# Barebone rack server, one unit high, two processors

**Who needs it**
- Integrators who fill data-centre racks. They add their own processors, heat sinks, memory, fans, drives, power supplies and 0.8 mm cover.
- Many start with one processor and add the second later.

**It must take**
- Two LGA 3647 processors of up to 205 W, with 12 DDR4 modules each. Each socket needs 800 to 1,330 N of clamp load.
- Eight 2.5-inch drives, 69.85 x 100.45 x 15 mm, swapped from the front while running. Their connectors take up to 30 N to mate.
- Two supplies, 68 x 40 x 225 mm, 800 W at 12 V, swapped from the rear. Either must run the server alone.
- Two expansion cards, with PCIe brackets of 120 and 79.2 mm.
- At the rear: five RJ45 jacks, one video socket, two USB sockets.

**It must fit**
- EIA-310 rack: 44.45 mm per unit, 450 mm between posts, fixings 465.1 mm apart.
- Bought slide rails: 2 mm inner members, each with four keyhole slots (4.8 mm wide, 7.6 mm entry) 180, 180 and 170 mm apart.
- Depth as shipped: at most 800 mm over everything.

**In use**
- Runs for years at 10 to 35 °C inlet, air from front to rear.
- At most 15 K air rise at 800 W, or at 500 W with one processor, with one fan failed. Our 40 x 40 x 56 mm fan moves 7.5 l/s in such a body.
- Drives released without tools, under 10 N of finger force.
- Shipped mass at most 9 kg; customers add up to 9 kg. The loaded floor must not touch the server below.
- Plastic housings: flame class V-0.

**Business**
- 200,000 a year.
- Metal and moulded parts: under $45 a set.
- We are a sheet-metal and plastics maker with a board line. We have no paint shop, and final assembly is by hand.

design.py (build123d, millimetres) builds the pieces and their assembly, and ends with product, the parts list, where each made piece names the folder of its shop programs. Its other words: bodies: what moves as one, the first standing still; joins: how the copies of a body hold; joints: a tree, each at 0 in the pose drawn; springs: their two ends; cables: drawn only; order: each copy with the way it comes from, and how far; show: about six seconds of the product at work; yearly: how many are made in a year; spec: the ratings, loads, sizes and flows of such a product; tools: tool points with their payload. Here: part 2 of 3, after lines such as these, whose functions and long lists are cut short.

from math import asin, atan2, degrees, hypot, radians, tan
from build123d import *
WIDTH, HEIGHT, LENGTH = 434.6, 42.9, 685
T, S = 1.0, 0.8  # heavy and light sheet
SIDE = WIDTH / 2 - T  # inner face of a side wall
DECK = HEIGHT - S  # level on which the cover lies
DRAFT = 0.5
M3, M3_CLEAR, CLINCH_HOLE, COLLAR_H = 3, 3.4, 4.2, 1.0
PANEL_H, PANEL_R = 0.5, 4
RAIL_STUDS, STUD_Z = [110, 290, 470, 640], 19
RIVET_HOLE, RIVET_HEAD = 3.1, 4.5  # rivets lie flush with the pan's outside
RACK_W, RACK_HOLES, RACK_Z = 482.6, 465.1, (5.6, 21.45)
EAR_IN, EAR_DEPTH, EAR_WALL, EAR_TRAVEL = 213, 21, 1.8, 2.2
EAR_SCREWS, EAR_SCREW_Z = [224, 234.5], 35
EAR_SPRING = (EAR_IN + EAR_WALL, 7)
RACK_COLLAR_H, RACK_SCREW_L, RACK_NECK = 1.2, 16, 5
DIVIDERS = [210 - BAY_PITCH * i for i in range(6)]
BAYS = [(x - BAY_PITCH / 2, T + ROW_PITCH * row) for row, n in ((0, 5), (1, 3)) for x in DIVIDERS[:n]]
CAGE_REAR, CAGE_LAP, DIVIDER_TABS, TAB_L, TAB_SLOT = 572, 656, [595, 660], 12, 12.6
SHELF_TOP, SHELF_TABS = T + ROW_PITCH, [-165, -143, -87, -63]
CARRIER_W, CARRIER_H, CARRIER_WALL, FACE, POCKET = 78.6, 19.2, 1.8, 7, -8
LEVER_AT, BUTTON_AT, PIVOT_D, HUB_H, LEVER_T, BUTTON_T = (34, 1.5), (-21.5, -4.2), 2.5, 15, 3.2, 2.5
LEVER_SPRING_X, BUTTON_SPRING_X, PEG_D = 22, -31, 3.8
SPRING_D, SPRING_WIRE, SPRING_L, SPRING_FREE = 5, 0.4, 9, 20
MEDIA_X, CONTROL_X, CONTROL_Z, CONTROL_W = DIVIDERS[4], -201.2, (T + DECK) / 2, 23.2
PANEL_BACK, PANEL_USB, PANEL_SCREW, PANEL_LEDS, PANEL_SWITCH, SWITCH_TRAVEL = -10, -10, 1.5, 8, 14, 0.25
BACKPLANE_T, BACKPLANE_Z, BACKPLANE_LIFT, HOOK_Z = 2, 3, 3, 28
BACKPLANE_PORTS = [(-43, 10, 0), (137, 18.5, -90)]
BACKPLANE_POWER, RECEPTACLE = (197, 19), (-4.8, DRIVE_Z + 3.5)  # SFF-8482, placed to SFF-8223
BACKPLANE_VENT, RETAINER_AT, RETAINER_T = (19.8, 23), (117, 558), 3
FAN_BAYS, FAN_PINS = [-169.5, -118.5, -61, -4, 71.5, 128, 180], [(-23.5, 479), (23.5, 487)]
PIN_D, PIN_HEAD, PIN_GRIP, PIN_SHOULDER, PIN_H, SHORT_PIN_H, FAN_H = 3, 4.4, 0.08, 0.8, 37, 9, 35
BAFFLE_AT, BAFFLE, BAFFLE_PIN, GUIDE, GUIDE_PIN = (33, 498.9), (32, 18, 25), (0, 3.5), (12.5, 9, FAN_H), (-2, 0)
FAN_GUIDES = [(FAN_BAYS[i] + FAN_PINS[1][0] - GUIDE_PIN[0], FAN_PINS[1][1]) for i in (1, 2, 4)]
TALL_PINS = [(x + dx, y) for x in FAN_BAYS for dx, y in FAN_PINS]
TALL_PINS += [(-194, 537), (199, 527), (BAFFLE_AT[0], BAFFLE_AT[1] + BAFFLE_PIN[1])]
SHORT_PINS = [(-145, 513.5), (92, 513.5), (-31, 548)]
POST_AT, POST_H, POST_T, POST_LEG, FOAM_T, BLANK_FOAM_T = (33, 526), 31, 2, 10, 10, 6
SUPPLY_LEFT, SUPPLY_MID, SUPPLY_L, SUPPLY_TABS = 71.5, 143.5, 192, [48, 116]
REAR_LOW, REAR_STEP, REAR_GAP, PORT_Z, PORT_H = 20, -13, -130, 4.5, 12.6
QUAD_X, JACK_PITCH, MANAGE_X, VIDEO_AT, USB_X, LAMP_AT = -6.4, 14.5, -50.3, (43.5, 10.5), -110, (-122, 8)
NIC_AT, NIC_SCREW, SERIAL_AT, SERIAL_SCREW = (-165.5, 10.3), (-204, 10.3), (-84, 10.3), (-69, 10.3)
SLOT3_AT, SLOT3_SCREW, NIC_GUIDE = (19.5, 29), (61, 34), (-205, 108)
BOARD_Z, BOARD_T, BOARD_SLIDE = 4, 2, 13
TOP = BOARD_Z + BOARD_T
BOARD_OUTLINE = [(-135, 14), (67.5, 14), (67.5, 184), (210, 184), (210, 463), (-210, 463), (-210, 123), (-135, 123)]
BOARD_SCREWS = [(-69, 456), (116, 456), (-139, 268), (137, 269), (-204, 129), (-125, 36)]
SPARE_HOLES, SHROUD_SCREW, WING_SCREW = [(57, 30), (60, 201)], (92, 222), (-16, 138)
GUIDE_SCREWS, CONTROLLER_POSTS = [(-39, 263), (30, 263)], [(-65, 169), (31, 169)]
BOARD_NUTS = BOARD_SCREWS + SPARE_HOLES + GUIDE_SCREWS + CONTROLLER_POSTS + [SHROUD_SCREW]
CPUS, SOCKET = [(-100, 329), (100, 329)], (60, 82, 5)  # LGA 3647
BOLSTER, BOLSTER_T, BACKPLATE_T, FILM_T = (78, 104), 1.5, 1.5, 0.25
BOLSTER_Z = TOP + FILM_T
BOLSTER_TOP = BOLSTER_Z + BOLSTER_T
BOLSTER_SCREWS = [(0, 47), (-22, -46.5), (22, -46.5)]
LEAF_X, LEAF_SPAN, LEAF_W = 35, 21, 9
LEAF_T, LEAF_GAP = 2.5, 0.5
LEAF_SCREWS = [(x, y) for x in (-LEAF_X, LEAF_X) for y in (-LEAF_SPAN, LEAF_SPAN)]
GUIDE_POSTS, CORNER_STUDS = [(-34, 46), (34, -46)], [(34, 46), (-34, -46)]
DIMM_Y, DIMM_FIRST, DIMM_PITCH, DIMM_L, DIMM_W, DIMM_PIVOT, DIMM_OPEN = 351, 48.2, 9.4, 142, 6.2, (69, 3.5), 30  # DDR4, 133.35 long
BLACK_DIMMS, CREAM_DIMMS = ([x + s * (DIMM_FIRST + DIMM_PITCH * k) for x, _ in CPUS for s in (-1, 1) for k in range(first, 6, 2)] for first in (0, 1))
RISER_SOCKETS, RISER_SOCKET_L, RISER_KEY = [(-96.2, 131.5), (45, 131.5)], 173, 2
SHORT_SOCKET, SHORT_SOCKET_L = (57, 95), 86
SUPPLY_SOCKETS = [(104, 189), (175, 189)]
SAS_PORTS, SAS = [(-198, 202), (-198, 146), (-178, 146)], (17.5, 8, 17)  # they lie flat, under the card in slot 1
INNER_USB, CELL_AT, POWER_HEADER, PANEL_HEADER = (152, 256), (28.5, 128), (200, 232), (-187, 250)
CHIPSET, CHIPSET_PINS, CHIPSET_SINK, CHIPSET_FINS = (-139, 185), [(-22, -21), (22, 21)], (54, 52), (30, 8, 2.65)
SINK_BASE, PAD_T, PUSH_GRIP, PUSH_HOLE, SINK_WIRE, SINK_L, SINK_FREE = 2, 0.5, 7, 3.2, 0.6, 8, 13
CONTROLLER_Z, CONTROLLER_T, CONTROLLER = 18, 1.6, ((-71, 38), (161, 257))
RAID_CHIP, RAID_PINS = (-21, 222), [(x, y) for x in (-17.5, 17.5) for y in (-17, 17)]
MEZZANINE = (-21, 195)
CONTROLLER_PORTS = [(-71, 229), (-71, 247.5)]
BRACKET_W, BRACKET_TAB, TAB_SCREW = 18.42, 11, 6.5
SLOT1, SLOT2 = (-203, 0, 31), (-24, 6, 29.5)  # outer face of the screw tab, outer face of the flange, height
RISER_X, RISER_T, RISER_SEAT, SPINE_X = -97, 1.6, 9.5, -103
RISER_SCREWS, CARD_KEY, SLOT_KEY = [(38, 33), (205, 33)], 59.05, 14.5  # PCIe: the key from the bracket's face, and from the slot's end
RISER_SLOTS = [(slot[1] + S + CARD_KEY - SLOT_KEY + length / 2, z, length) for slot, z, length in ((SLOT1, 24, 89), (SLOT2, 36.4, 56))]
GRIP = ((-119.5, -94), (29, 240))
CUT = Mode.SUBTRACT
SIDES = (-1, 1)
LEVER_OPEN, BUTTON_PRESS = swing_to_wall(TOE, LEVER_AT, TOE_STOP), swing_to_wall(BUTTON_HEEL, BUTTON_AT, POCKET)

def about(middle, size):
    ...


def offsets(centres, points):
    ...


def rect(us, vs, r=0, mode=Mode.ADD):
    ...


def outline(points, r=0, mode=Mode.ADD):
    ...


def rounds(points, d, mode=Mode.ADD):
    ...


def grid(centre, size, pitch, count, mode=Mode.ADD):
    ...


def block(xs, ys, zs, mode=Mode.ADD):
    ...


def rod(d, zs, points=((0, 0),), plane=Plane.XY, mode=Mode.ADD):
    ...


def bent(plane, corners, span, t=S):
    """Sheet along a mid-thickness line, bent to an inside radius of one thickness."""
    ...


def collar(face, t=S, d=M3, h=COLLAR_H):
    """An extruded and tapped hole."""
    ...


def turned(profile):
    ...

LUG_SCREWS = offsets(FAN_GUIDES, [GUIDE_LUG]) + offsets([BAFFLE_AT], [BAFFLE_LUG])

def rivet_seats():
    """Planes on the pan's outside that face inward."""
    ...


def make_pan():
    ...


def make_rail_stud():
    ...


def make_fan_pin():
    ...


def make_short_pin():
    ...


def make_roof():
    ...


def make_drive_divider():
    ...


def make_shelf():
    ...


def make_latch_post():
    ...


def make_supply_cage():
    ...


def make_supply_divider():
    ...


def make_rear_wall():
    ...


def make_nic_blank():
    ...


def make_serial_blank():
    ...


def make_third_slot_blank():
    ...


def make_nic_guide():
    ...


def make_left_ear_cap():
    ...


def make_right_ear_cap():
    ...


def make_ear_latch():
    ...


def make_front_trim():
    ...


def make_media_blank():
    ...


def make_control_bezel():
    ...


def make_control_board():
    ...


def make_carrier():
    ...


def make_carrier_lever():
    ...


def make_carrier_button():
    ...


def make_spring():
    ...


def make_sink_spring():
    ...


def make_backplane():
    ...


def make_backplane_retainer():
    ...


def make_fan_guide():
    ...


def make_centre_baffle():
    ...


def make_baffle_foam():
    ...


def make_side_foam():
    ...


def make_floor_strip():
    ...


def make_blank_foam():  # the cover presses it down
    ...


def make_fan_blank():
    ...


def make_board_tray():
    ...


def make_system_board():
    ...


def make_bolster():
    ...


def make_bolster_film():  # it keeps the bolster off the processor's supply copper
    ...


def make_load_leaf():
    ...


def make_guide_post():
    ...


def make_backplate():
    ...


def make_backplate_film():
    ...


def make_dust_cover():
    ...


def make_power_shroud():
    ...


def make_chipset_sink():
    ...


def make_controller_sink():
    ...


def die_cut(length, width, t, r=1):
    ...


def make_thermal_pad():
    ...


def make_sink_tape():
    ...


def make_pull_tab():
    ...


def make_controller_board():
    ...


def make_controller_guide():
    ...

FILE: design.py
# Riser
def make_riser_cage():
    level, mid = DECK - S / 2, S / 2
    with BuildPart() as cage:
        with BuildSketch(Plane.XY.offset(DECK - S)):
            outline([(-214, 3), (-87, 3), (-87, 9), (-23, 9), (-23, 33), (-50, 34), (-68, 47), (-93.5, 47), (-93.5, 158), (-120, 158),
                     (-210, 76), (-210, 36), (-214, 26)], 2)
            rect((-120, -93.5), (100, GRIP[1][1] + 0.5), 9)
        extrude(amount=S)
        for (x, y, z), s, end in ((SLOT1, 1, -101), (SLOT2, -1, -86)):
            span = sorted((x + s * 2.5, end))
            bent(Plane.YZ, [(y + 6, level), (y + mid, level), (y + mid, REAR_LOW)], span)
            bent(Plane.XY, [(x + s * 5, y + mid), (x + s * mid, y + mid), (x + s * mid, y - BRACKET_TAB)], about(z, 15))
            collar(Plane((x + s * S, y - TAB_SCREW, z), z_dir=(s, 0, 0)))
            with BuildSketch(Plane.XY.offset(DECK)):
                grid((sum(span) / 2, y + 0.6), (1.8, 3.8), (4, 1), (int((span[1] - span[0]) / 4) - 1, 1))
            extrude(amount=-2.5, mode=CUT)
        bent(Plane.YZ, [(6, level), (-5, level), (-5, REAR_LOW - 2)], (-100, -88))  # guard over the brackets' tips
        with BuildSketch(Plane.XZ):
            rect((-198.5, -105), about(SLOT1[2], 12), 1)
            grid((-151, 22.4), (1.8, 1.8), (4, 1), (24, 1))
            rect((-82, -29), about(SLOT2[2], 12), 1)
            rect((-97, -91), (34, 38))
            grid((-94, 25.5), (2.2, 4), (4.4, 6.5), (2, 2))
        extrude(amount=8, both=True, mode=CUT)
        with BuildSketch(Plane.XY.offset(DECK - S)):
            for row, count in enumerate((8, 9, 10, 11, 12, 13, 13, 13, 13, 13)):
                grid((-199 + 6.3 * (count - 1) / 2, 33 + 3.9 * row), (4.6, 2.4), (6.3, 1), (count, 1))
            for x, y, s in [(x, 11, 1) for x in (-177, -152, -127)] + [(x, 19, -1) for x in (-66, -41)]:  # earthing fingers
                with Locations((x, y)):
                    SlotOverall(17, 6)
                    SlotOverall(14.6, 3.6, mode=CUT)
                rect((x + s * 5.5, x + s * 9), about(y, 7), mode=CUT)
            rounds([(-86, 31)], 18)
            rect((-96, -90), (20, 42), mode=CUT)
            rounds([(-67, 36), (-83, 15), (-209, 22), (-209, 10)], 3.4)
            rect((-104, -100), (7, 26), 1.5)
        extrude(amount=S, mode=CUT)
    return cage.part

def make_riser_spine():
    web, level = SPINE_X + T / 2, DECK - S - T / 2
    with BuildPart() as spine:
        bent(Plane.ZX, [(19, web), (level, web), (level, -93)], (30, 228), T)
        block((SPINE_X, SPINE_X + T), (2 * S + 0.1, 31), (22, 38))
        for y in (123.5, 142.5):
            block((-94, -84), about(y, 7), about(level, T))
        with BuildSketch(Plane.YZ.offset(SPINE_X)):
            rect(about(RISER_SLOTS[0][0], RISER_SLOTS[0][2] + 4), (15, 28.5), 1)
            rect(about(SLOT2[1] + 1.5 * S, 1.2), about(SLOT2[2], 11))
            rounds(RISER_SCREWS, CLINCH_HOLE)
        extrude(amount=T, mode=CUT)
    return spine.part


def make_riser_grip():
    with BuildPart() as film:
        with BuildSketch():
            rect(GRIP[0], (GRIP[1][0], 100), 1)
            rect(GRIP[0], (60, GRIP[1][1]), 8.5)
        extrude(amount=FILM_T)
    return film.part


def make_riser_board():
    middle = RISER_SOCKETS[0][1]
    with BuildPart() as board:
        with BuildSketch():
            rect((32, 222), (TOP + 12, 40.2), 1)
            rect(about(middle, RISER_SOCKET_L - 5), (RISER_SEAT, 25), 1)
            rect(about(middle + RISER_KEY, 2), (0, TOP + 12), 0.9, CUT)
            rounds(RISER_SCREWS, M3_CLEAR, CUT)
        extrude(amount=RISER_T)
    return board.part


def slot_blank(length, columns, vent_x, dots):
    """A PCIe bracket without a card; its screw tab lies at x = 0."""
    with BuildPart() as blank:
        bent(Plane.XY, [(-S / 2, -BRACKET_TAB), (-S / 2, 1.5 * S), (length - 8, 1.5 * S)], about(0, BRACKET_W))
        block((length - 9, length - S), (S, 2 * S), about(0, 10.2))
        with BuildSketch(Plane.XZ):
            grid((vent_x, 0), (4.3, 2.6), (5.5, 3.8), (columns, 2))
            rounds([(x, 0) for x in dots], 2.6)
        extrude(amount=-2 * S, mode=CUT)
        rod(M3_CLEAR, (-S, 0), [(-TAB_SCREW, 0)], Plane.YZ, CUT)
    return blank.part


def make_tall_slot_blank():
    return slot_blank(120, 14, 47.5, (6.5, 91.5))


def make_low_slot_blank():
    return slot_blank(79.2, 7, 33.5, (7.5,))


def card_retainer(zs):
    """An angle that the bracket's screw clamps; it hides the screw from the aisle."""
    back = -BRACKET_TAB - 1
    with BuildPart() as retainer:
        bent(Plane.XY, [(-1.5 * S, -0.5), (-1.5 * S, back), (-11.5, back)], zs)
        rod(M3_CLEAR, (-2 * S, 0), [(-TAB_SCREW, 0)], Plane.YZ, CUT)
    return retainer.part


def make_tall_retainer():
    level, back = DECK - SLOT1[2] - S / 2, -BRACKET_TAB - 1
    with BuildPart() as retainer:
        add(card_retainer((-13, level - 2.2)))
        bent(Plane.YZ, [(back, -13), (back, level), (2.5, level)], (-13, -3.2))
    return retainer.part


def make_low_retainer():
    return card_retainer((-9, 9))


def make_card_latch():  # the bracket's screw clamps it; it does not swing
    with BuildPart() as latch:
        with BuildSketch():
            rect((-4.5, 12), (-8.5, 12), 1)
            rounds([(0, 0)], M3_CLEAR, CUT)
        extrude(amount=1.5)
        with BuildSketch(Plane.XY.offset(1.5)):
            for xs in ((-4, 1), (6, 11.5)):
                rect(xs, (9, 11.5))
            rect((-4, 11.5), (-8, -6))
        extrude(amount=4.5, taper=DRAFT)
    return latch.part


# Bought parts, to their outsides
def screw(length, d=M3, head=5.6, h=2.4):
    with BuildPart() as piece:
        add(turned([(0, -length), (d / 2 - 0.3, -length), (d / 2, 0.3 - length), (d / 2, 0), (head / 2, 0), (head / 2, 0.45 * h), (0.29 * head, h), (0, h)]))
        for a, b in ((0.5 * head, 0.12 * head), (0.12 * head, 0.5 * head)):
            block(about(0, a), about(0, b), (h / 2, h), CUT)
    return piece.part


def ring(d, bore, zs):
    return turned([(bore / 2, zs[0]), (d / 2, zs[0]), (d / 2, zs[1]), (bore / 2, zs[1])])


def pin(d, length):
    return turned([(0, 0), (d / 2, 0), (d / 2, length - 0.3), (d / 2 - 0.3, length), (0, length)])


def make_rivet():
    head, grip = RIVET_HEAD / 2, T + S
    return turned([(0, 0), (head, 0), (1.5, head - 1.5), (1.5, grip), (head, grip), (head, grip + 0.7), (1.7, grip + 1.2), (0, grip + 1.2)])


def make_clinch_nut():
    return turned([(1.5, -0.9), (2.1, -0.9), (2.1, 0), (3.15, 0), (3.15, 1.5), (1.5, 1.5)])


def make_ear_screw():
    return turned([(0, -6.5), (1.1, -5), (1.1, -0.8), (1.9, 0), (0, 0)])


def make_rack_screw():
    """It stands backed out, kept in its collar by the cap. Driven into the rack's nut, its neck turns free in the collar and its head clamps."""
    return screw(RACK_SCREW_L, 5, 9.5, 3.7) - ring(6, 3.8, (-RACK_NECK, 0))


def make_leaf_stud():
    return turned([(0, 0), (3.25, 0), (3.25, LEAF_GAP), (2, LEAF_GAP), (2, LEAF_GAP + 9.7), (1.7, LEAF_GAP + 10), (0, LEAF_GAP + 10)])


def make_thumbscrew():
    return turned([(0, -6), (1.5, -6), (1.5, 0), (3.2, 0), (3.2, 3), (5, 3), (5, 8), (4.2, 9), (2.2, 9), (2.2, 8), (0, 8)])


def make_wing_screw():
    with BuildPart() as piece:
        add(turned([(0, -5.5), (1.5, -5.5), (1.5, 0), (3.5, 0), (3.5, 3), (6, 3), (6, 9), (5, 10), (2.5, 10), (2.5, 9), (0, 9)]))
        for s in SIDES:
            block((s * 4, s * 9.5), (-1.5, 1.5), (3, 10))
    return piece.part


def make_controller_post():
    with BuildPart() as post:
        with BuildSketch():
            RegularPolygon(2.75, 6, major_radius=False)
        extrude(amount=CONTROLLER_Z - TOP)
        rod(M3, (-4, 0))
        rod(M3, (5, CONTROLLER_Z - TOP), mode=CUT)
    return post.part


def make_push_pin():
    return turned([(0, -PUSH_GRIP - 1.3), (1.2, -PUSH_GRIP - 1.3), (2, -PUSH_GRIP), (1.5, -PUSH_GRIP), (1.5, SINK_L), (2.8, SINK_L), (2.8, SINK_L + 1.2), (0, SINK_L + 1.2)])


def make_dimm_slot():
    end, (y, z) = DIMM_L / 2, DIMM_PIVOT
    with BuildPart() as slot:
        block(about(0, DIMM_W), (-end, end), (0, 6))
        for s in SIDES:
            block(about(0, DIMM_W), (s * (end - 9), s * (y - 1.5)), (0, 14))
            block(about(0, 3.6), (s * (y - 1.5), s * end), (1, 14), CUT)
        for ys in ((-66.8, -6.3), (-4.9, 66.8)):  # the key lies between
            block(about(0, 1.6), ys, (2.4, 14), CUT)
    return slot.part


def make_dimm_latch():
    with BuildPart() as latch:
        with BuildSketch(Plane.YZ):
            Circle(1.5)
            rect((-1.5, 1.5), (0, 11))
        extrude(amount=1.8, both=True)
        with BuildSketch(Plane.YZ):
            outline([(-1.5, 9), (1.5, 9), (2.5, 12), (2.5, 13.5), (-4.5, 13.5), (-4.5, 11), (-1.5, 11)])
        extrude(amount=DIMM_W / 2, both=True)
    return latch.part


def make_cpu_socket():
    with BuildPart() as socket:
        add(die_cut(*SOCKET, 3))
        block(about(0, 56.5), about(0, 76), (2.5, SOCKET[2]), CUT)
        with BuildSketch():
            socket_eye()
        extrude(amount=SOCKET[2], mode=CUT)
    return socket.part


def socket_eye(grow=0, mode=Mode.ADD):
    w, h = 10 + grow, 13 + grow
    outline([(w, h - 7), (w - 5, h), (5 - w, h), (-w, h - 7), (-w, 7 - h), (5 - w, -h), (w - 5, -h), (w, 7 - h)], mode=mode)


def make_contact_field():
    with BuildPart() as field:
        with BuildSketch():
            rect(about(0, 55), (0.6, 37.5), 1)
            socket_eye(1.2, CUT)
        extrude(amount=1)
    return field.part


def edge_socket(length, width, h, depth, key):
    """A card-edge connector along y, for a card of 1.57."""
    with BuildPart() as socket:
        block(about(0, width), about(0, length), (0, h))
        for ys in ((2.3 - length / 2, key - 0.85), (key + 0.85, length / 2 - 2.3)):
            with BuildSketch(Plane.ZX.offset(ys[0])):
                outline([(h - depth, -0.9), (h - 1, -0.9), (h, -1.9), (h, 1.9), (h - 1, 0.9), (h - depth, 0.9)])
            extrude(amount=ys[1] - ys[0], mode=CUT)
    return socket.part


def make_riser_socket():
    return edge_socket(RISER_SOCKET_L, 9, 11, TOP + 11 - RISER_SEAT, RISER_KEY)


def pcie_slot(length):
    return edge_socket(length, 7.5, 11, 7.5, SLOT_KEY - length / 2)


def make_supply_socket():
    with BuildPart() as socket:
        block(about(0, 52), (-8, 8), (0, 11))
        block(about(0, 47), (-8, 1), about(5.5, 1.9), CUT)
        with BuildSketch(Plane.XY.offset(11)):
            grid((0, -3), (1.2, 7), (2.54, 1), (18, 1))
        extrude(amount=-1.5, mode=CUT)
    return socket.part


def shell(w, d, h, mouths, depth):
    """An upright connector; each mouth is (x, y, width, height)."""
    with BuildPart() as piece:
        block(about(0, w), about(0, d), (0, h))
        for x, y, a, b in mouths:
            block(about(x, a), about(y, b), (h - depth, h), CUT)
    return piece.part


def make_sas_port():  # SFF-8087
    with BuildPart() as port:
        add(shell(*SAS, [(0, 0, 16.3, 6.2)], 10))
        block((-5.5, 5.5), (4, 6), (9, 17))
        block((-4, 4), (4.3, 5.5), (10, 17), CUT)
    return port.part


def usb_stack():  # two USB A sockets
    return shell(14.5, PORT_H, 17, [(0, s * 3.1, 12.5, 5.1) for s in SIDES], 9)


def sunk_port(width, depth):
    """The body of a rear port: its nose hangs below the board's edge."""
    block(about(0, width), (0, depth), (TOP, PORT_Z + PORT_H))
    block(about(0, width), (0, BOARD_OUTLINE[0][1] - 0.2), (PORT_Z, TOP))


def rj45(count):
    floor = PORT_Z + 1.2
    with BuildPart() as jack:
        sunk_port(JACK_PITCH * count + 1, 24)
        for k in range(count):
            x = JACK_PITCH * (k - (count - 1) / 2)
            block(about(x, 11.9), (0, 9), (floor, floor + 6.8), CUT)
            block(about(x, 6.3), (0, 11), (floor + 4, floor + 8.4), CUT)
            block(about(x, 4.06), (0, 3), (floor + 4, floor + 10.2), CUT)
            block(about(x, 6.3), (2.4, 11), (floor + 4, floor + 10.2), CUT)
    return jack.part


def make_rear_usb():
    with BuildPart() as usb:
        sunk_port(14.5, 22)
        for s in SIDES:
            block(about(0, 12.5), (0, 9), about(PORT_Z + PORT_H / 2 + s * 3.1, 5.1), CUT)
    return usb.part


def make_video_port():  # DE-15
    z = VIDEO_AT[1]
    with BuildPart() as port:
        sunk_port(31, 22)
        block((-16, 16), (0, S), (0, 20), CUT)
        with BuildSketch(Plane.XZ.offset(-S)):
            outline([(-7.2, z - 4), (7.2, z - 4), (8.4, z + 4), (-8.4, z + 4)], 2)
            with Locations(*[(s * 12.5, z) for s in SIDES]):
                RegularPolygon(2.45, 6)
        extrude(amount=6)
        rod(1, (0, 6), [(2.29 * k + 0.57 * (-1) ** row, z + 1.98 * row) for k in range(-2, 3) for row in (-1, 0, 1)], Plane.XZ, CUT)
        rod(2.6, (0, 6), [(s * 12.5, z) for s in SIDES], Plane.XZ, CUT)
    return port.part


def make_cell_holder():
    with BuildPart() as holder:
        rod(22.6, (0, 5.5))
        block((-3.5, 3.5), (-14.5, 0), (0, 5.5))
        rod(20.3, (2.3, 5.5), mode=CUT)
        for s in SIDES:
            block((-2, 2), (s * 9.4, s * 11), (5.5, 6.3))
    return holder.part


def make_header():
    return shell(9, 20, 10, [(0, 0, 7, 18)], 7)


def make_plug():
    with BuildPart() as plug:
        block(about(0, 7.04), about(0, 18), (3, 10))
        block(about(0, 9), about(0, 20), (10, 15))
    return plug.part


def make_switch():
    with BuildPart() as switch:
        block((-3, 3), (-3, 3), (0, 4))
        rod(3.5, (3, 4), mode=CUT)
    return switch.part


def make_power_button():
    with BuildPart() as button:
        rod(3.5, (3 + SWITCH_TRAVEL, 13))
        rod(5, (13, FACE - PANEL_BACK + 1))
    return button.part


# Places
def facing(origin, z, x=(1, 0, 0)):
    return Plane(origin, x_dir=x, z_dir=z).location


def level(points, z):
    return [Pos(x, y, z) for x, y in points]

UP, DOWN, FRONT, REAR, RIGHT, LEFT = (0, 0, 1), (0, 0, -1), (0, 1, 0), (0, -1, 0), (1, 0, 0), (-1, 0, 0)
ON_BACKPLANE = facing((0, CAGE_REAR, 0), REAR)
ON_RISER = facing((RISER_X, 0, 0), RIGHT, FRONT)
ON_CONTROL = facing((CONTROL_X, LENGTH, CONTROL_Z), FRONT, UP)
AT_SLOT1, AT_SLOT2 = Pos(*SLOT1), Pos(*SLOT2) * Rot(0, 180, 0)
CARRIERS = [Pos(x, LENGTH, z) for x, z in BAYS]
RECEPTACLES = offsets(BAYS, [RECEPTACLE])
DIMM_ENDS = [(x, s) for x in BLACK_DIMMS + CREAM_DIMMS for s in SIDES]
CONTROLLER_TOP = CONTROLLER_Z + CONTROLLER_T
SINK_Z = [BOARD_Z + PUSH_GRIP - SINK_BASE, CONTROLLER_Z + PUSH_GRIP - SINK_BASE]
PUSH_PINS = level(offsets([CHIPSET], CHIPSET_PINS), SINK_Z[0] + SINK_BASE) + level(offsets([RAID_CHIP], RAID_PINS), SINK_Z[1] + SINK_BASE)
LEAVES = offsets(CPUS, [(-LEAF_X, 0), (LEAF_X, 0)])

if __name__ == "__main__":
    rail_stud, fan_pin, short_pin, divider = make_rail_stud(), make_fan_pin(), make_short_pin(), make_drive_divider()
    carrier, lever, button, spring = make_carrier(), make_carrier_lever(), make_carrier_button(), make_spring()
    ear_latch, fan_guide, fan_blank, side_foam = make_ear_latch(), make_fan_guide(), make_fan_blank(), make_side_foam()
    bolster, leaf, guide_post, backplate, film = make_bolster(), make_load_leaf(), make_guide_post(), make_backplate(), make_backplate_film()
    dimm_slot, dimm_latch, cpu_socket, field = make_dimm_slot(), make_dimm_latch(), make_cpu_socket(), make_contact_field()
    sas_port, header, plug, usb, riser_socket = make_sas_port(), make_header(), make_plug(), usb_stack(), make_riser_socket()
    m3x4, m3x5, m3x6, nut, stud, pivot = screw(4), screw(5), screw(6), make_clinch_nut(), pin(4, 10), pin(PIVOT_D, 18)
    receptacle, lamp = shell(42.7, 5.4, 8.2, [(0, 0, 34, 1.6)], 5), pin(3, FACE - PANEL_BACK)
    plug_places = [Pos(*POWER_HEADER, TOP), Pos(*PANEL_HEADER, TOP), ON_BACKPLANE * Pos(*BACKPLANE_POWER, BACKPLANE_T)]
    assembly = Compound(children=[
        Location() * make_pan(),  # Pan-1
        *[facing((s * WIDTH / 2, y, STUD_Z), (s, 0, 0), FRONT) * rail_stud for s in SIDES for y in RAIL_STUDS],  # Rail stud
        *[place * fan_pin for place in level(TALL_PINS, 0)],  # Fan pin
        *[place * short_pin for place in level(SHORT_PINS, 0) + level([POST_AT], POST_H)],  # Short pin
        *[place * ring(CLINCH_HOLE, M3, (0, BOARD_Z)) for place in level([WING_SCREW, RETAINER_AT, NIC_GUIDE], 0)],  # Floor standoff
        Location() * make_roof(),  # Roof-1
        *[Pos(x, 0, 0) * divider for x in DIVIDERS],  # Drive divider
        Pos(0, 0, SHELF_TOP - S) * make_shelf(),  # Shelf-1
        Pos(*POST_AT, T) * make_latch_post(),  # Latch post-1
        Location() * make_supply_cage(),  # Supply cage-1
        Pos(SUPPLY_MID, 0, 0) * make_supply_divider(),  # Supply divider-1
        Location() * make_rear_wall(),  # Rear wall-1
        *[seat.location * make_rivet() for seat in rivet_seats()],  # Rivet
        facing((NIC_AT[0], 2 * S, NIC_AT[1]), REAR) * make_nic_blank(),  # Network blank-1
        facing((SERIAL_AT[0], 0, SERIAL_AT[1]), REAR) * make_serial_blank(),  # Serial blank-1
        facing((SLOT3_AT[0], 2 * S, SLOT3_AT[1]), REAR) * make_third_slot_blank(),  # Third slot blank-1
        *[facing((x, y, z), REAR) * m3x4 for (x, z), y in ((NIC_SCREW, 0), (SERIAL_SCREW, -S), (SLOT3_SCREW, 0))],  # Blank screw
        Pos(*NIC_GUIDE, BOARD_Z) * make_nic_guide(),  # Network guide-1
        Pos(*RETAINER_AT, BOARD_Z) * make_backplane_retainer(),  # Backplane retainer-1
        Pos(*NIC_GUIDE, BOARD_Z + 2) * m3x5,  # Network guide screw-1
        Pos(*RETAINER_AT, BOARD_Z + RETAINER_T) * m3x6,  # Retainer screw-1
        Pos(0, LENGTH, 0) * make_left_ear_cap(),  # Left ear cap-1
        Pos(0, LENGTH, 0) * make_right_ear_cap(),  # Right ear cap-1
        *[Pos(0, LENGTH, RACK_Z[0]) * Rot(0, 90 - 90 * s, 0) * ear_latch for s in SIDES],  # Ear latch
        *[facing((s * EAR_SPRING[0], LENGTH + EAR_SPRING[1], RACK_Z[0]), (s, 0, 0), FRONT) * spring for s in SIDES],  # Ear spring
        *[facing((s * x, LENGTH - T, EAR_SCREW_Z), REAR) * make_ear_screw() for s in SIDES for x in EAR_SCREWS],  # Ear screw
        *[facing((s * RACK_HOLES / 2, LENGTH - 2 * T + RACK_SCREW_L, RACK_Z[1]), FRONT) * make_rack_screw() for s in SIDES],  # Rack screw
        Pos(0, LENGTH, DECK - S) * make_front_trim(),  # Front trim-1
        facing((MEDIA_X, LENGTH, SHELF_TOP + CARRIER_H / 2), FRONT) * make_media_blank(),  # Media blank-1
        ON_CONTROL * make_control_bezel(),  # Control bezel-1
        ON_CONTROL * Pos(0, 0, PANEL_BACK - 1.6) * make_control_board(),  # Control board-1
        ON_CONTROL * Pos(PANEL_SCREW, 0, PANEL_BACK - 1.6) * Rot(180, 0, 0) * screw(6.5, 2.2, 4, 1.6),  # Control screw-1
        ON_CONTROL * Pos(PANEL_SWITCH, 0, PANEL_BACK) * make_switch(),  # Power switch-1
        ON_CONTROL * Pos(PANEL_SWITCH, 0, PANEL_BACK) * make_power_button(),  # Power button-1
        *[ON_CONTROL * Pos(PANEL_LEDS, 5.5 * k, PANEL_BACK) * lamp for k in (-1, 0, 1)],  # Status lamp
        *[place * usb for place in (ON_CONTROL * Pos(PANEL_USB, 0, PANEL_BACK), facing((*INNER_USB, TOP + PORT_H / 2), REAR))],  # USB stack
        *[place * carrier for place in CARRIERS],  # Carrier
        *[place * Pos(*LEVER_AT, CARRIER_H / 2) * lever for place in CARRIERS],  # Carrier lever
        *[place * Pos(*BUTTON_AT, CARRIER_H / 2) * button for place in CARRIERS],  # Carrier button
        *[place * Pos(*at, 0.6) * pivot for place in CARRIERS for at in (LEVER_AT, BUTTON_AT)],  # Carrier pin
        *[place * facing((x, POCKET, CARRIER_H / 2), FRONT) * spring for place in CARRIERS for x in (LEVER_SPRING_X, BUTTON_SPRING_X)],  # Carrier spring
        ON_BACKPLANE * make_backplane(),  # Backplane-1
        *[ON_BACKPLANE * Pos(*at, 0) * Rot(180, 0, 0) * receptacle for at in RECEPTACLES],  # Drive receptacle
        *[place * fan_guide for place in level(FAN_GUIDES, T)],  # Fan guide
        *[facing((*at, 0), DOWN) * make_ear_screw() for at in LUG_SCREWS],  # Lug screw
        *[Pos(x, 0, T + PIN_SHOULDER) * fan_blank for x in FAN_BAYS[5:]],  # Fan blank
        *[Pos(x, 0, T + PIN_SHOULDER + FAN_H) * make_blank_foam() for x in FAN_BAYS[5:]],  # Blank foam
        Pos(*BAFFLE_AT, T) * make_centre_baffle(),  # Centre baffle-1
        Pos(*BAFFLE_AT, T + BAFFLE[2]) * make_baffle_foam(),  # Baffle foam-1
        *[facing((-211 + FOAM_T * k, 499, T + FAN_H / 2), RIGHT, FRONT) * side_foam for k in (0, 1)],  # Side foam
        Pos((SHORT_PINS[0][0] + SHORT_PINS[1][0]) / 2, SHORT_PINS[0][1], T) * make_floor_strip(),  # Floor strip-1
        Pos(0, 0, T + PANEL_H) * make_board_tray(),  # Board tray-1
        *[place * nut for place in level(BOARD_NUTS, 2 * T + PANEL_H)],  # Tray nut
        Pos(0, 0, BOARD_Z) * make_system_board(),  # System board-1
        *[place * m3x4 for place in level(BOARD_SCREWS, TOP)],  # Board screw
        Pos(*WING_SCREW, TOP) * Rot(0, 0, -35) * make_wing_screw(),  # Wing screw-1
        *[Pos(x, DIMM_Y, TOP) * dimm_slot for x in BLACK_DIMMS],  # Black memory slot
        *[Pos(x, DIMM_Y, TOP) * dimm_slot for x in CREAM_DIMMS],  # Cream memory slot
        *[Pos(x, DIMM_Y, TOP) * Rot(0, 0, 90 - 90 * s) * Pos(0, *DIMM_PIVOT) * dimm_latch for x, s in DIMM_ENDS[:24]],  # Black memory latch
        *[Pos(x, DIMM_Y, TOP) * Rot(0, 0, 90 - 90 * s) * Pos(0, *DIMM_PIVOT) * dimm_latch for x, s in DIMM_ENDS[24:]],  # Cream memory latch
        *[place * cpu_socket for place in level(CPUS, TOP)],  # Processor socket
        *[place * Rot(0, 0, turn) * field for place in level(CPUS, TOP + 2.5) for turn in (0, 180)],  # Contact field
        *[place * make_bolster_film() for place in level(CPUS, TOP)],  # Bolster film
        *[place * bolster for place in level(CPUS, BOLSTER_Z)],  # Bolster
        *[place * guide_post for place in level(offsets(CPUS, GUIDE_POSTS), BOLSTER_Z)],  # Guide post
        *[place * stud for place in level(offsets(CPUS, CORNER_STUDS), BOLSTER_Z)],  # Sink stud
        *[place * make_leaf_stud() for place in level(LEAVES, BOLSTER_TOP)],  # Leaf stud
        *[place * ring(6, 3.2, (0, LEAF_GAP)) for place in level(offsets(CPUS, LEAF_SCREWS), BOLSTER_TOP)],  # Leaf spacer
        *[place * leaf for place in level(LEAVES, BOLSTER_TOP + LEAF_GAP)],  # Load leaf
        *[place * film for place in level(CPUS, BOARD_Z - FILM_T)],  # Backplate film
        *[place * backplate for place in level(CPUS, BOARD_Z - FILM_T - BACKPLATE_T)],  # Backplate
        *[place * m3x5 for place in level(offsets(CPUS, BOLSTER_SCREWS), BOLSTER_TOP)],  # Bolster screw
        *[place * screw(8) for place in level(offsets(CPUS, LEAF_SCREWS), BOLSTER_TOP + LEAF_GAP + LEAF_T)],  # Leaf screw
        Pos(*CPUS[1], TOP + SOCKET[2]) * make_dust_cover(),  # Dust cover-1
        *[place * riser_socket for place in level(RISER_SOCKETS, TOP)],  # Riser socket
        Pos(*SHORT_SOCKET, TOP) * edge_socket(SHORT_SOCKET_L, 8, 11, 7.5, -25),  # Short riser socket-1
        *[place * make_supply_socket() for place in level(SUPPLY_SOCKETS, TOP)],  # Supply socket
        *[facing((x, y - SAS[2] / 2, TOP + SAS[1] / 2), FRONT, LEFT) * sas_port for x, y in SAS_PORTS],  # SAS port
        *[facing((x + 17, y, CONTROLLER_TOP + 4), LEFT, REAR) * sas_port for x, y in CONTROLLER_PORTS],  # SAS port
        *[ON_BACKPLANE * Pos(x, z, BACKPLANE_T) * Rot(0, 0, turn) * sas_port for x, z, turn in BACKPLANE_PORTS],  # SAS port
        *[place * header for place in plug_places],  # Header
        *[place * plug for place in plug_places],  # Cable plug
        Pos(QUAD_X, 0, 0) * rj45(4),  # Network jacks-1
        Pos(MANAGE_X, 0, 0) * rj45(1),  # Management jack-1
        Pos(USB_X, 0, 0) * make_rear_usb(),  # Rear USB-1
        Pos(VIDEO_AT[0], 0, 0) * make_video_port(),  # Video port-1
        Pos(*CELL_AT, TOP) * make_cell_holder(),  # Cell holder-1
        Pos(*CELL_AT, TOP + 2.3) * pin(20, 3.2),  # Coin cell-1
        Pos(*SHROUD_SCREW, TOP) * make_power_shroud(),  # Power shroud-1
        Pos(0, 0, TOP) * make_controller_guide(),  # Controller guide-1
        *[place * m3x6 for place in level(GUIDE_SCREWS + [SHROUD_SCREW], TOP + 2)],  # Fitting screw
        Pos(*CHIPSET, TOP) * die_cut(34, 28, SINK_Z[0] - PAD_T - TOP),  # Chipset-1
        Pos(*RAID_CHIP, CONTROLLER_TOP) * die_cut(25, 25, SINK_Z[1] - PAD_T - CONTROLLER_TOP),  # Controller chip-1
        *[Pos(*at, z - PAD_T) * make_thermal_pad() for at, z in zip((CHIPSET, RAID_CHIP), SINK_Z)],  # Thermal pad
        Pos(*CHIPSET, SINK_Z[0]) * make_chipset_sink(),  # Chipset sink-1
        *[Pos(CHIPSET[0], CHIPSET[1] + s * 11, SINK_Z[0] + SINK_BASE + CHIPSET_FINS[1]) * make_sink_tape() for s in SIDES],  # Sink tape
        Pos(*RAID_CHIP, SINK_Z[1]) * make_controller_sink(),  # Controller sink-1
        *[place * make_push_pin() for place in PUSH_PINS],  # Push pin
        *[place * make_sink_spring() for place in PUSH_PINS],  # Sink spring
        Pos(0, 0, CONTROLLER_Z) * make_controller_board(),  # Controller board-1
        Pos(*MEZZANINE, TOP) * shell(30, 9, 8, [(0, 0, 27, 5)], 4),  # Mezzanine socket-1
        Pos(*MEZZANINE, TOP + 4) * die_cut(26.8, 4.8, CONTROLLER_Z - TOP - 4, 0.5),  # Mezzanine plug-1
        *[place * make_controller_post() for place in level(CONTROLLER_POSTS, TOP)],  # Controller post
        *[place * make_thumbscrew() for place in level(CONTROLLER_POSTS, CONTROLLER_TOP)],  # Thumbscrew
        Pos(WING_SCREW[0], CONTROLLER[1][0] - 4.5, CONTROLLER_TOP) * make_pull_tab(),  # Pull tab-1
        Location() * make_riser_cage(),  # Riser cage-1
        Location() * make_riser_spine(),  # Riser spine-1
        Pos(0, 0, DECK) * make_riser_grip(),  # Riser grip-1
        *[facing((SPINE_X, y, z), RIGHT, FRONT) * ring(CLINCH_HOLE, M3, (0, RISER_X - SPINE_X)) for y, z in RISER_SCREWS],  # Riser standoff
        ON_RISER * make_riser_board(),  # Riser board-1
        *[ON_RISER * place * m3x6 for place in level(RISER_SCREWS, RISER_T)],  # Riser screw
        ON_RISER * Pos(*RISER_SLOTS[0][:2], 0) * Rot(180, 0, -90) * pcie_slot(RISER_SLOTS[0][2]),  # Long card slot-1
        ON_RISER * Pos(*RISER_SLOTS[1][:2], RISER_T) * Rot(0, 0, -90) * pcie_slot(RISER_SLOTS[1][2]),  # Short card slot-1
        AT_SLOT1 * make_tall_slot_blank(),  # Tall slot blank-1
        AT_SLOT2 * make_low_slot_blank(),  # Low slot blank-1
        AT_SLOT1 * make_tall_retainer(),  # Tall retainer-1
        AT_SLOT2 * make_low_retainer(),  # Low retainer-1
        facing((SLOT2[0] + 2 * S, SLOT2[1] - TAB_SCREW, SLOT2[2]), RIGHT, FRONT) * make_card_latch(),  # Card latch-1
        *[place * facing((-2 * S - extra, -TAB_SCREW, 0), LEFT, FRONT) * m3x5 for place, extra in ((AT_SLOT1, 0), (AT_SLOT2, 1.5))],  # Bracket screw
    ])

STEEL, PLASTIC, NYLON = "galvanised steel DX51D", "PC-ABS V0", "PA6-GF30 V0"
ZINC, BLACK, BLUE, CREAM = "zinc steel", "black plastic", "#3560c8 plastic", "#e4dfc4 plastic"


def made(material, finish, *names, **more):
    return {name: {"folder": name.lower().replace(" ", "_"), "material": material, "finish": finish, **more} for name in names}


def bought(what, finish=BLACK, material="PBT-GF30 V0", **more):
    return {"bought": what, "finish": finish, "material": material, **more}


def thread(start, end, male=True, d=M3, pitch=0.5):
    return {"male": male, "d": d, "pitch": pitch, "from": [0, 0, start], "to": [0, 0, end]}


def each(name, last, first=1):
    return [f"{name}-{i}" for i in range(first, last + 1)]

def fix(how, base, copies):
    return [[copy, base, how] for copy in copies]


def put(copies, way=UP, travel=50, **more):
    return {"put": [copies] if isinstance(copies, str) else copies, **({} if "path" in more else {"from": way, "travel": travel}), **more}

def group(name, *steps):
    return {"group": name, "steps": list(steps)}


MEMORY, SOCKET_NAME = "DDR4 DIMM socket, 288 contacts, with ejector latches", "LGA 3647 processor socket"
pieces = {
    **made(STEEL, ZINC, "Pan", "Roof", "Drive divider", "Shelf", "Latch post", "Supply cage", "Supply divider", "Rear wall", "Network blank",
           "Serial blank", "Third slot blank", "Board tray", "Backplate", "Riser cage", "Riser spine", "Tall slot blank", "Low slot blank",
           "Tall retainer", "Low retainer"),
    **made("stainless steel 304", "stainless steel", "Bolster"),
    **made("stainless spring steel 301", "stainless steel", "Load leaf"),
    **made("cold-heading steel C10C", ZINC, "Fan pin", "Short pin", "Guide post"),
    **made("cold-heading steel C10C", ZINC, "Rail stud", set=True),
    **made(PLASTIC, BLACK, "Left ear cap", "Right ear cap", "Front trim", "Media blank", "Control bezel", "Fan guide", "Fan blank",
           "Centre baffle", "Dust cover", "Power shroud", "Network guide"),
    **made(NYLON, BLACK, "Carrier"),
    **made(NYLON, "dark grey plastic", "Carrier lever"),
    **made(PLASTIC, "dark grey plastic", "Ear latch"),
    **made(PLASTIC, "#8c2438 plastic", "Carrier button"),
    **made(PLASTIC, BLUE, "Backplane retainer", "Controller guide", "Card latch"),
    **made("PC V0", BLACK, "Riser grip", "Sink tape", "Backplate film", "Bolster film"),
    **made("PC V0", BLUE, "Pull tab"),
    **made("foam", "#4a4036 plastic", "Baffle foam", "Side foam", "Blank foam"),
    **made("foam", "black rubber", "Floor strip"),
    **made("silicone", "grey plastic", "Thermal pad"),
    **made("aluminium 6063-T6", "aluminium", "Chipset sink", "Controller sink"),
    **made("stainless steel 304", "stainless steel", "Carrier spring", "Ear spring", folder="spring"),
    **made("stainless steel 304", "stainless steel", "Sink spring"),
    **made("FR4", "#2f6b45 plastic", "System board", "Backplane", "Controller board", "Riser board", "Control board"),
    **{name: {"bought": size} for name, size in {
        "Floor standoff": "STANDOFF M3x4", "Riser standoff": "STANDOFF M3x6", "Tray nut": "CLINCH M3", "Sink stud": "STUD M4x10",
        "Blank screw": "ISO7045 M3x4", "Board screw": "ISO7045 M3x4", "Network guide screw": "ISO7045 M3x5", "Bolster screw": "ISO7045 M3x5",
        "Bracket screw": "ISO7045 M3x5", "Leaf screw": "ISO7045 M3x8", "Fitting screw": "ISO7045 M3x6", "Riser screw": "ISO7045 M3x6",
        "Retainer screw": "ISO7045 M3x6", "Control screw": "TAPPING 2.2x6.5"}.items()},
    "Carrier pin": bought("knurled pin 2.5 x 18", "stainless steel", "steel"),
    "Rivet": bought("countersunk rivet 3 x 5", ZINC, "steel", set=True),
    **dict.fromkeys(("Ear screw", "Lug screw"), bought("countersunk thread-forming screw 2.2 x 6.5", ZINC, "steel", threads=[thread(-1, -6.5, d=2.2, pitch=-0.8)])),
    "Rack screw": bought("captive panel screw M5 x 16", ZINC, "steel", threads=[thread(-RACK_NECK, -RACK_SCREW_L, d=5, pitch=0.8)]),
    "Leaf stud": bought("knurled-neck stud M4 x 10, head 6.5 x 0.5", "stainless steel", "steel"), "Leaf spacer": bought("washer ISO 7092, 3.2 x 6 x 0.5", ZINC, "steel"),
    "Thumbscrew": bought("captive thumbscrew M3 x 6", BLUE, "steel", grams=2, threads=[thread(0, -6)]),
    "Wing screw": bought("captive wing screw M3 x 5.5", BLUE, "steel", grams=3, threads=[thread(0, -5.5)]),
    "Controller post": bought("hexagon spacer M3 x 12, male and female", ZINC, "steel", threads=[thread(0, -4), thread(12, 5, False)]),
    "Push pin": bought("heat sink push pin 3 x 15", material="PA6", flexible=True),
    "Black memory slot": bought(MEMORY), "Black memory latch": bought(MEMORY),
    "Cream memory slot": bought(MEMORY, CREAM), "Cream memory latch": bought(MEMORY, CREAM),
    "Processor socket": bought(SOCKET_NAME, "dark grey plastic"), "Contact field": bought(SOCKET_NAME, "#7d6a50 plastic", "phosphor bronze", grams=6),
    "Riser socket": bought("card-edge connector, 1.0 pitch, 328 contacts"), "Short riser socket": bought("card-edge connector, 1.0 pitch, 156 contacts"),
    "Long card slot": bought("PCIe x16 connector"), "Short card slot": bought("PCIe x8 connector"),
    "Supply socket": bought("power card-edge connector, 2.54 pitch, 80 A"), "Drive receptacle": bought("SAS drive receptacle SFF-8482"),
    "SAS port": bought("mini-SAS receptacle SFF-8087", "#b9ae98 paint", grams=3), "USB stack": bought("dual USB A receptacle", "stainless steel", grams=4),
    "Rear USB": bought("dual USB A receptacle, offset", "stainless steel", inside=BLACK, grams=5),
    "Network jacks": bought("RJ45 jack, four ports, offset", "stainless steel", inside=BLACK, grams=18),
    "Management jack": bought("RJ45 jack, offset", "stainless steel", inside=BLACK, grams=5), "Video port": bought("DE-15 socket", BLUE),
    "Header": bought("wire-to-board header 2 x 6, 3.0 pitch"), "Cable plug": bought("cable plug 2 x 6, 3.0 pitch"),
    "Mezzanine socket": bought("mezzanine receptacle, 1.0 pitch"), "Mezzanine plug": bought("mezzanine plug, 1.0 pitch"),
    "Cell holder": bought("holder for a 20 mm coin cell"), "Coin cell": bought("CR2032 lithium cell 3 V", "stainless steel", "steel", grams=3),
    "Chipset": bought("chipset, BGA 34 x 28, 15 W", grams=6), "Controller chip": bought("storage controller chip, BGA 25 x 25, 12 W", grams=5),
    **dict.fromkeys(("Power switch", "Power button"), bought("tactile switch 6 x 6 with a cap, 18 high, 50 mA", "grey plastic")),
    "Status lamp": bought("LED 3 mm green, on a spacer", "#30d060 plastic", "PC"),
}

DIMM_SLOTS = each("Black memory slot", 12) + each("Cream memory slot", 12)
DIMM_LATCHES = each("Black memory latch", 24) + each("Cream memory latch", 24)
SOLDERED = (each("Riser socket", 2) + each("Supply socket", 2) + each("SAS port", 3) + each("Header", 2)
            + ["Short riser socket-1", "USB stack-2", "Network jacks-1", "Management jack-1", "Rear USB-1", "Video port-1", "Cell holder-1", "Chipset-1", "Mezzanine socket-1"])
CONTROLS = ["Power switch-1", "USB stack-1"] + each("Status lamp", 3)
RISER = ["Riser cage-1", "Riser spine-1", "Riser grip-1", "Riser board-1", "Long card slot-1", "Short card slot-1", "Tall slot blank-1", "Low slot blank-1",
         "Tall retainer-1", "Low retainer-1", "Card latch-1"] + each("Riser standoff", 2) + each("Riser screw", 2) + each("Bracket screw", 2)

bodies = {"chassis": ["Pan-1"], "riser": RISER, "dust cover": ["Dust cover-1"], "power button": ["Power button-1"]}
joints = [{"name": "riser", "type": "slide", "on": "chassis", "moves": "riser", "at": [*RISER_SOCKETS[0], RISER_SEAT], "axis": UP, "range": [0, 45],
           "comes_out": True, "lifts_off": True},  # its connector grips it too, and in service the cover holds it down
          {"name": "dust cover", "type": "slide", "on": "chassis", "moves": "dust cover", "at": [*CPUS[1], TOP], "axis": UP, "range": [0, 35],
           "loose": True},  # it lies on its posts without clips
          {"name": "power button", "type": "slide", "on": "chassis", "moves": "power button", "at": [CONTROL_X, LENGTH + FACE, CONTROL_Z + PANEL_SWITCH],
           "axis": REAR, "range": [0, SWITCH_TRAVEL]}]
springs, carrier_steps = [], []
joins = [
    *fix("stake", "Pan-1", each("Rail stud", 8)),
    *fix("press", "Pan-1", each("Fan pin", len(TALL_PINS)) + each("Short pin", 3) + each("Floor standoff", 3)),
    *fix("weld", "Roof-1", each("Drive divider", 6)),
    # laser welds without filler tie the dividers to the shelf, and their tabs from outside into floor and supply cage
    *fix("weld", "Shelf-1", each("Drive divider", 6)), *fix("weld", "Pan-1", each("Drive divider", 6)),
    *fix("weld", "Supply divider-1", ["Pan-1", "Supply cage-1"]),
    *fix("glue", "Pan-1", ["Floor strip-1"] + each("Side foam", 2)),
    *fix("press", "Board tray-1", each("Tray nut", len(BOARD_NUTS))),
    *fix("solder", "System board-1", DIMM_SLOTS + each("Processor socket", 2) + SOLDERED),
    *fix("solder", "Backplane-1", each("Drive receptacle", 8) + each("SAS port", 7, 6) + ["Header-3"]),
    *fix("solder", "Controller board-1", ["Controller chip-1", "Mezzanine plug-1"] + each("SAS port", 5, 4)),
    *fix("solder", "Riser board-1", ["Long card slot-1", "Short card slot-1"]),
    *fix("solder", "Control board-1", CONTROLS),
    *fix("press", "Riser spine-1", each("Riser standoff", 2)),
    *fix("glue", "Chipset sink-1", ["Thermal pad-1"] + each("Sink tape", 2)),
    *[[f"Cable plug-{i}", f"Header-{i}", "press"] for i in (1, 2, 3)],  # the plugs have latches
    *[[f"{name}-{i}", f"Bolster-{(i + 1) // 2}", "press"] for name in ("Guide post", "Sink stud") for i in (1, 2, 3, 4)],
    *[[f"Leaf stud-{i}", f"Load leaf-{i}", "press"] for i in (1, 2, 3, 4)],
    *[[f"{name} film-{i}", f"{name}-{i}", "glue"] for name in ("Backplate", "Bolster") for i in (1, 2)],
    *[[f"Fan blank-{(n - 9) // 2}", f"Fan pin-{n}", "rests"] for n in (11, 12, 13, 14)],  # they lift out, as the fans do
    *[[f"Blank foam-{i}", f"Fan blank-{i}", "glue"] for i in (1, 2)],
    ["Latch post-1", "Pan-1", "weld"], ["Short pin-4", "Latch post-1", "press"],
    ["Riser spine-1", "Riser cage-1", "weld"], ["Riser grip-1", "Riser cage-1", "glue"],
    ["Front trim-1", "Roof-1", "glue"], ["Baffle foam-1", "Centre baffle-1", "glue"], ["Pull tab-1", "Controller board-1", "glue"],
    ["Thermal pad-2", "Controller sink-1", "glue"], ["Coin cell-1", "Cell holder-1", "snap"], ["Control bezel-1", "Pan-1", "snap"],
    ["Control bezel-1", "Roof-1", "snap"], ["Media blank-1", "Drive divider-4", "snap"], ["Media blank-1", "Drive divider-6", "snap"],
]

for n, (x, z) in enumerate(BAYS, 1):
    tray, arm, key, mid = f"carrier {n}", f"lever {n}", f"button {n}", z + CARRIER_H / 2
    pins, coils = each("Carrier pin", 2 * n, 2 * n - 1), each("Carrier spring", 2 * n, 2 * n - 1)
    bodies |= {tray: [f"Carrier-{n}", *pins, *coils], arm: [f"Carrier lever-{n}"], key: [f"Carrier button-{n}"]}
    joins += fix("press", f"Carrier-{n}", pins)
    joints += [
        {"name": tray, "type": "slide", "on": "chassis", "moves": tray, "at": [x, LENGTH, mid], "axis": FRONT, "range": [0, 125], "comes_out": True,
         "after": {key: BUTTON_PRESS, arm: LEVER_OPEN}},
        {"name": key, "type": "hinge", "on": tray, "moves": key, "at": [x + BUTTON_AT[0], LENGTH + BUTTON_AT[1], mid], "axis": UP, "range": [0, BUTTON_PRESS]},
        {"name": arm, "type": "hinge", "on": tray, "moves": arm, "at": [x + LEVER_AT[0], LENGTH + LEVER_AT[1], mid], "axis": DOWN, "range": [0, LEVER_OPEN],
         "after": {key: BUTTON_PRESS}, "holds_by": [f"Carrier button-{n}", f"Carrier lever-{n}"]}]
    springs += [{"copy": coil, "from": [tray, [x + dx, LENGTH + POCKET, mid]], "to": [body, [x + dx, LENGTH + POCKET + SPRING_L, mid]]}
                for coil, body, dx in zip(coils, (arm, key), (LEVER_SPRING_X, BUTTON_SPRING_X))]
    carrier_steps += [group(tray, put(f"Carrier-{n}"), put(coils, FRONT, 20), put(f"Carrier button-{n}", FRONT, 20),
                            put(f"Carrier lever-{n}", path=[[1.5, 0, 0], [0, 20, 0]]), put(pins, UP, 20))]
for n, s in enumerate(SIDES, 1):
    name, at = f"ear latch {n}", [s * EAR_SPRING[0], LENGTH + EAR_SPRING[1], RACK_Z[0]]
    bodies[name] = [f"Ear latch-{n}"]
    joints.append({"name": name, "type": "slide", "on": "chassis", "moves": name, "at": at, "axis": [-s, 0, 0], "range": [0, EAR_TRAVEL]})
    springs.append({"copy": f"Ear spring-{n}", "from": ["chassis", at], "to": [name, [at[0] + s * SPRING_L, *at[1:]]]})
MEMORY_JOINTS = [f"memory latch {n + 1}" for n in range(len(DIMM_ENDS))]
for n, ((x, s), latch, name) in enumerate(zip(DIMM_ENDS, DIMM_LATCHES, MEMORY_JOINTS)):
    bodies[name] = [latch]
    joints.append({"name": name, "type": "hinge", "on": "chassis", "moves": name, "at": [x, DIMM_Y + s * DIMM_PIVOT[0], TOP + DIMM_PIVOT[1]],
                   "axis": [-s, 0, 0], "range": [0, DIMM_OPEN], "holds_by": [DIMM_SLOTS[n // 2], latch]})

order = [
    put("Pan-1"), put(each("Rail stud", 4), LEFT, 10), put(each("Rail stud", 8, 5), RIGHT, 10),
    put(each("Fan pin", len(TALL_PINS)) + each("Short pin", 3)), put(each("Floor standoff", 3), DOWN),
    group("drive cage", put("Roof-1"), put(each("Drive divider", 6), DOWN), put("Shelf-1", REAR, 125)), put("@drive cage"),
    group("latch post", put("Latch post-1"), put("Short pin-4", UP, 12)), put("@latch post"),
    put("Supply divider-1"), put("Supply cage-1"), put("Rear wall-1"),
    put(each("Rivet", 3), LEFT, 10), put(each("Rivet", 7, 4), RIGHT, 10), put(each("Rivet", 13, 8), DOWN, 10),
    put(["Network blank-1", "Third slot blank-1"], FRONT, 20), put("Serial blank-1", REAR, 10), put(each("Blank screw", 3), REAR, 10),
    put("Network guide-1"), put("Network guide screw-1"), put(each("Rack screw", 2), FRONT, 15),
    *[step for n, side in ((1, "Left"), (2, "Right")) for step in (
        group(f"ear {n}", put(f"{side} ear cap-1"), put(f"Ear latch-{n}", REAR, 30), put(f"Ear spring-{n}", REAR, 15)), put(f"@ear {n}", FRONT, 25))],
    put(each("Ear screw", 4), REAR, 10), put("Front trim-1", FRONT, 15), put("Media blank-1", FRONT, 15),
    group("controls", put("Control board-1"), put(CONTROLS + ["Power button-1"], FRONT, 20), put("Control bezel-1", FRONT, 25), put("Control screw-1", REAR, 10)),
    put("@controls", FRONT, 30),
    group("backplane", put("Backplane-1"), put(each("Drive receptacle", 8), FRONT, 10), put(each("SAS port", 7, 6) + ["Header-3"], REAR, 20)),
    put("@backplane", path=[[0, 0, BACKPLANE_LIFT], [0, -17, 0], [0, 0, 50]]),
    put("Backplane retainer-1", path=[[0, -17, 0], [0, 0, 50]]), put("Retainer screw-1"),
    group("system board", put("System board-1"), put(DIMM_SLOTS + DIMM_LATCHES), put(each("Processor socket", 2) + each("Contact field", 4)), put(SOLDERED),
          put("Coin cell-1"),
          group("backplates", put(each("Backplate", 2)), put(each("Backplate film", 2))), put("@backplates", DOWN),
          group("bolsters", put(each("Bolster", 2)), put(each("Sink stud", 4), DOWN), put(each("Guide post", 4)), put(each("Bolster film", 2), DOWN)),
          put("@bolsters"), put(each("Leaf spacer", 8)),
          group("leaves", put(each("Load leaf", 4)), put(each("Leaf stud", 4), DOWN)), put("@leaves"),
          put(each("Bolster screw", 6) + each("Leaf screw", 8)),
          put("Thermal pad-1"), put("Chipset sink-1"), put(each("Sink tape", 2) + each("Sink spring", 2)), put(each("Push pin", 2)),
          group("tray", put("Board tray-1"), put(each("Tray nut", len(BOARD_NUTS)))), put("@tray", DOWN),
          put(each("Board screw", len(BOARD_SCREWS)) + each("Controller post", 2) + ["Controller guide-1", "Power shroud-1"]), put(each("Fitting screw", 3))),
    put("@system board", path=[[0, BOARD_SLIDE, 0], [0, 0, 60]]), put("Wing screw-1"),
    put(each("Fan guide", 3) + ["Centre baffle-1", "Side foam-1"]), put(["Fan blank-1", "Baffle foam-1", "Side foam-2", "Floor strip-1"]), put("Fan blank-2"), put("Blank foam-1"), put("Blank foam-2"),
    put(each("Lug screw", len(LUG_SCREWS)), DOWN, 10),
    put(each("Cable plug", 2)), put("Cable plug-3", REAR, 12),
    group("controller", put("Controller board-1"), put("Mezzanine plug-1", DOWN), put(["Controller chip-1", "Pull tab-1"] + each("SAS port", 5, 4)),
          put("Thermal pad-2"), put("Controller sink-1"), put(each("Sink spring", 6, 3)), put(each("Push pin", 6, 3))),
    put("@controller"), put(each("Thumbscrew", 2)), put("Dust cover-1"),
    group("riser", put("Riser spine-1"), put(each("Riser standoff", 2), LEFT, 10), put("Riser cage-1"), put("Riser grip-1"),
          group("riser board", put("Riser board-1"), put("Long card slot-1", LEFT, 15), put("Short card slot-1", RIGHT, 15)), put("@riser board", DOWN),
          put(each("Riser screw", 2), RIGHT, 10), put("Tall slot blank-1", LEFT, 125), put("Low slot blank-1", RIGHT, 85),
          put("Tall retainer-1", LEFT, 20), put("Low retainer-1", RIGHT, 20), put("Card latch-1", RIGHT, 20),
          put("Bracket screw-1", LEFT, 15), put("Bracket screw-2", RIGHT, 15)),
    put("@riser"), *carrier_steps,
    put([f"@carrier {n + 1}" for n in range(len(BAYS))], FRONT, 125),  # they go in with their levers open, and are then shut
]

PLUG_TOP, CABLE_X = TOP + 15, SIDE - 4.8
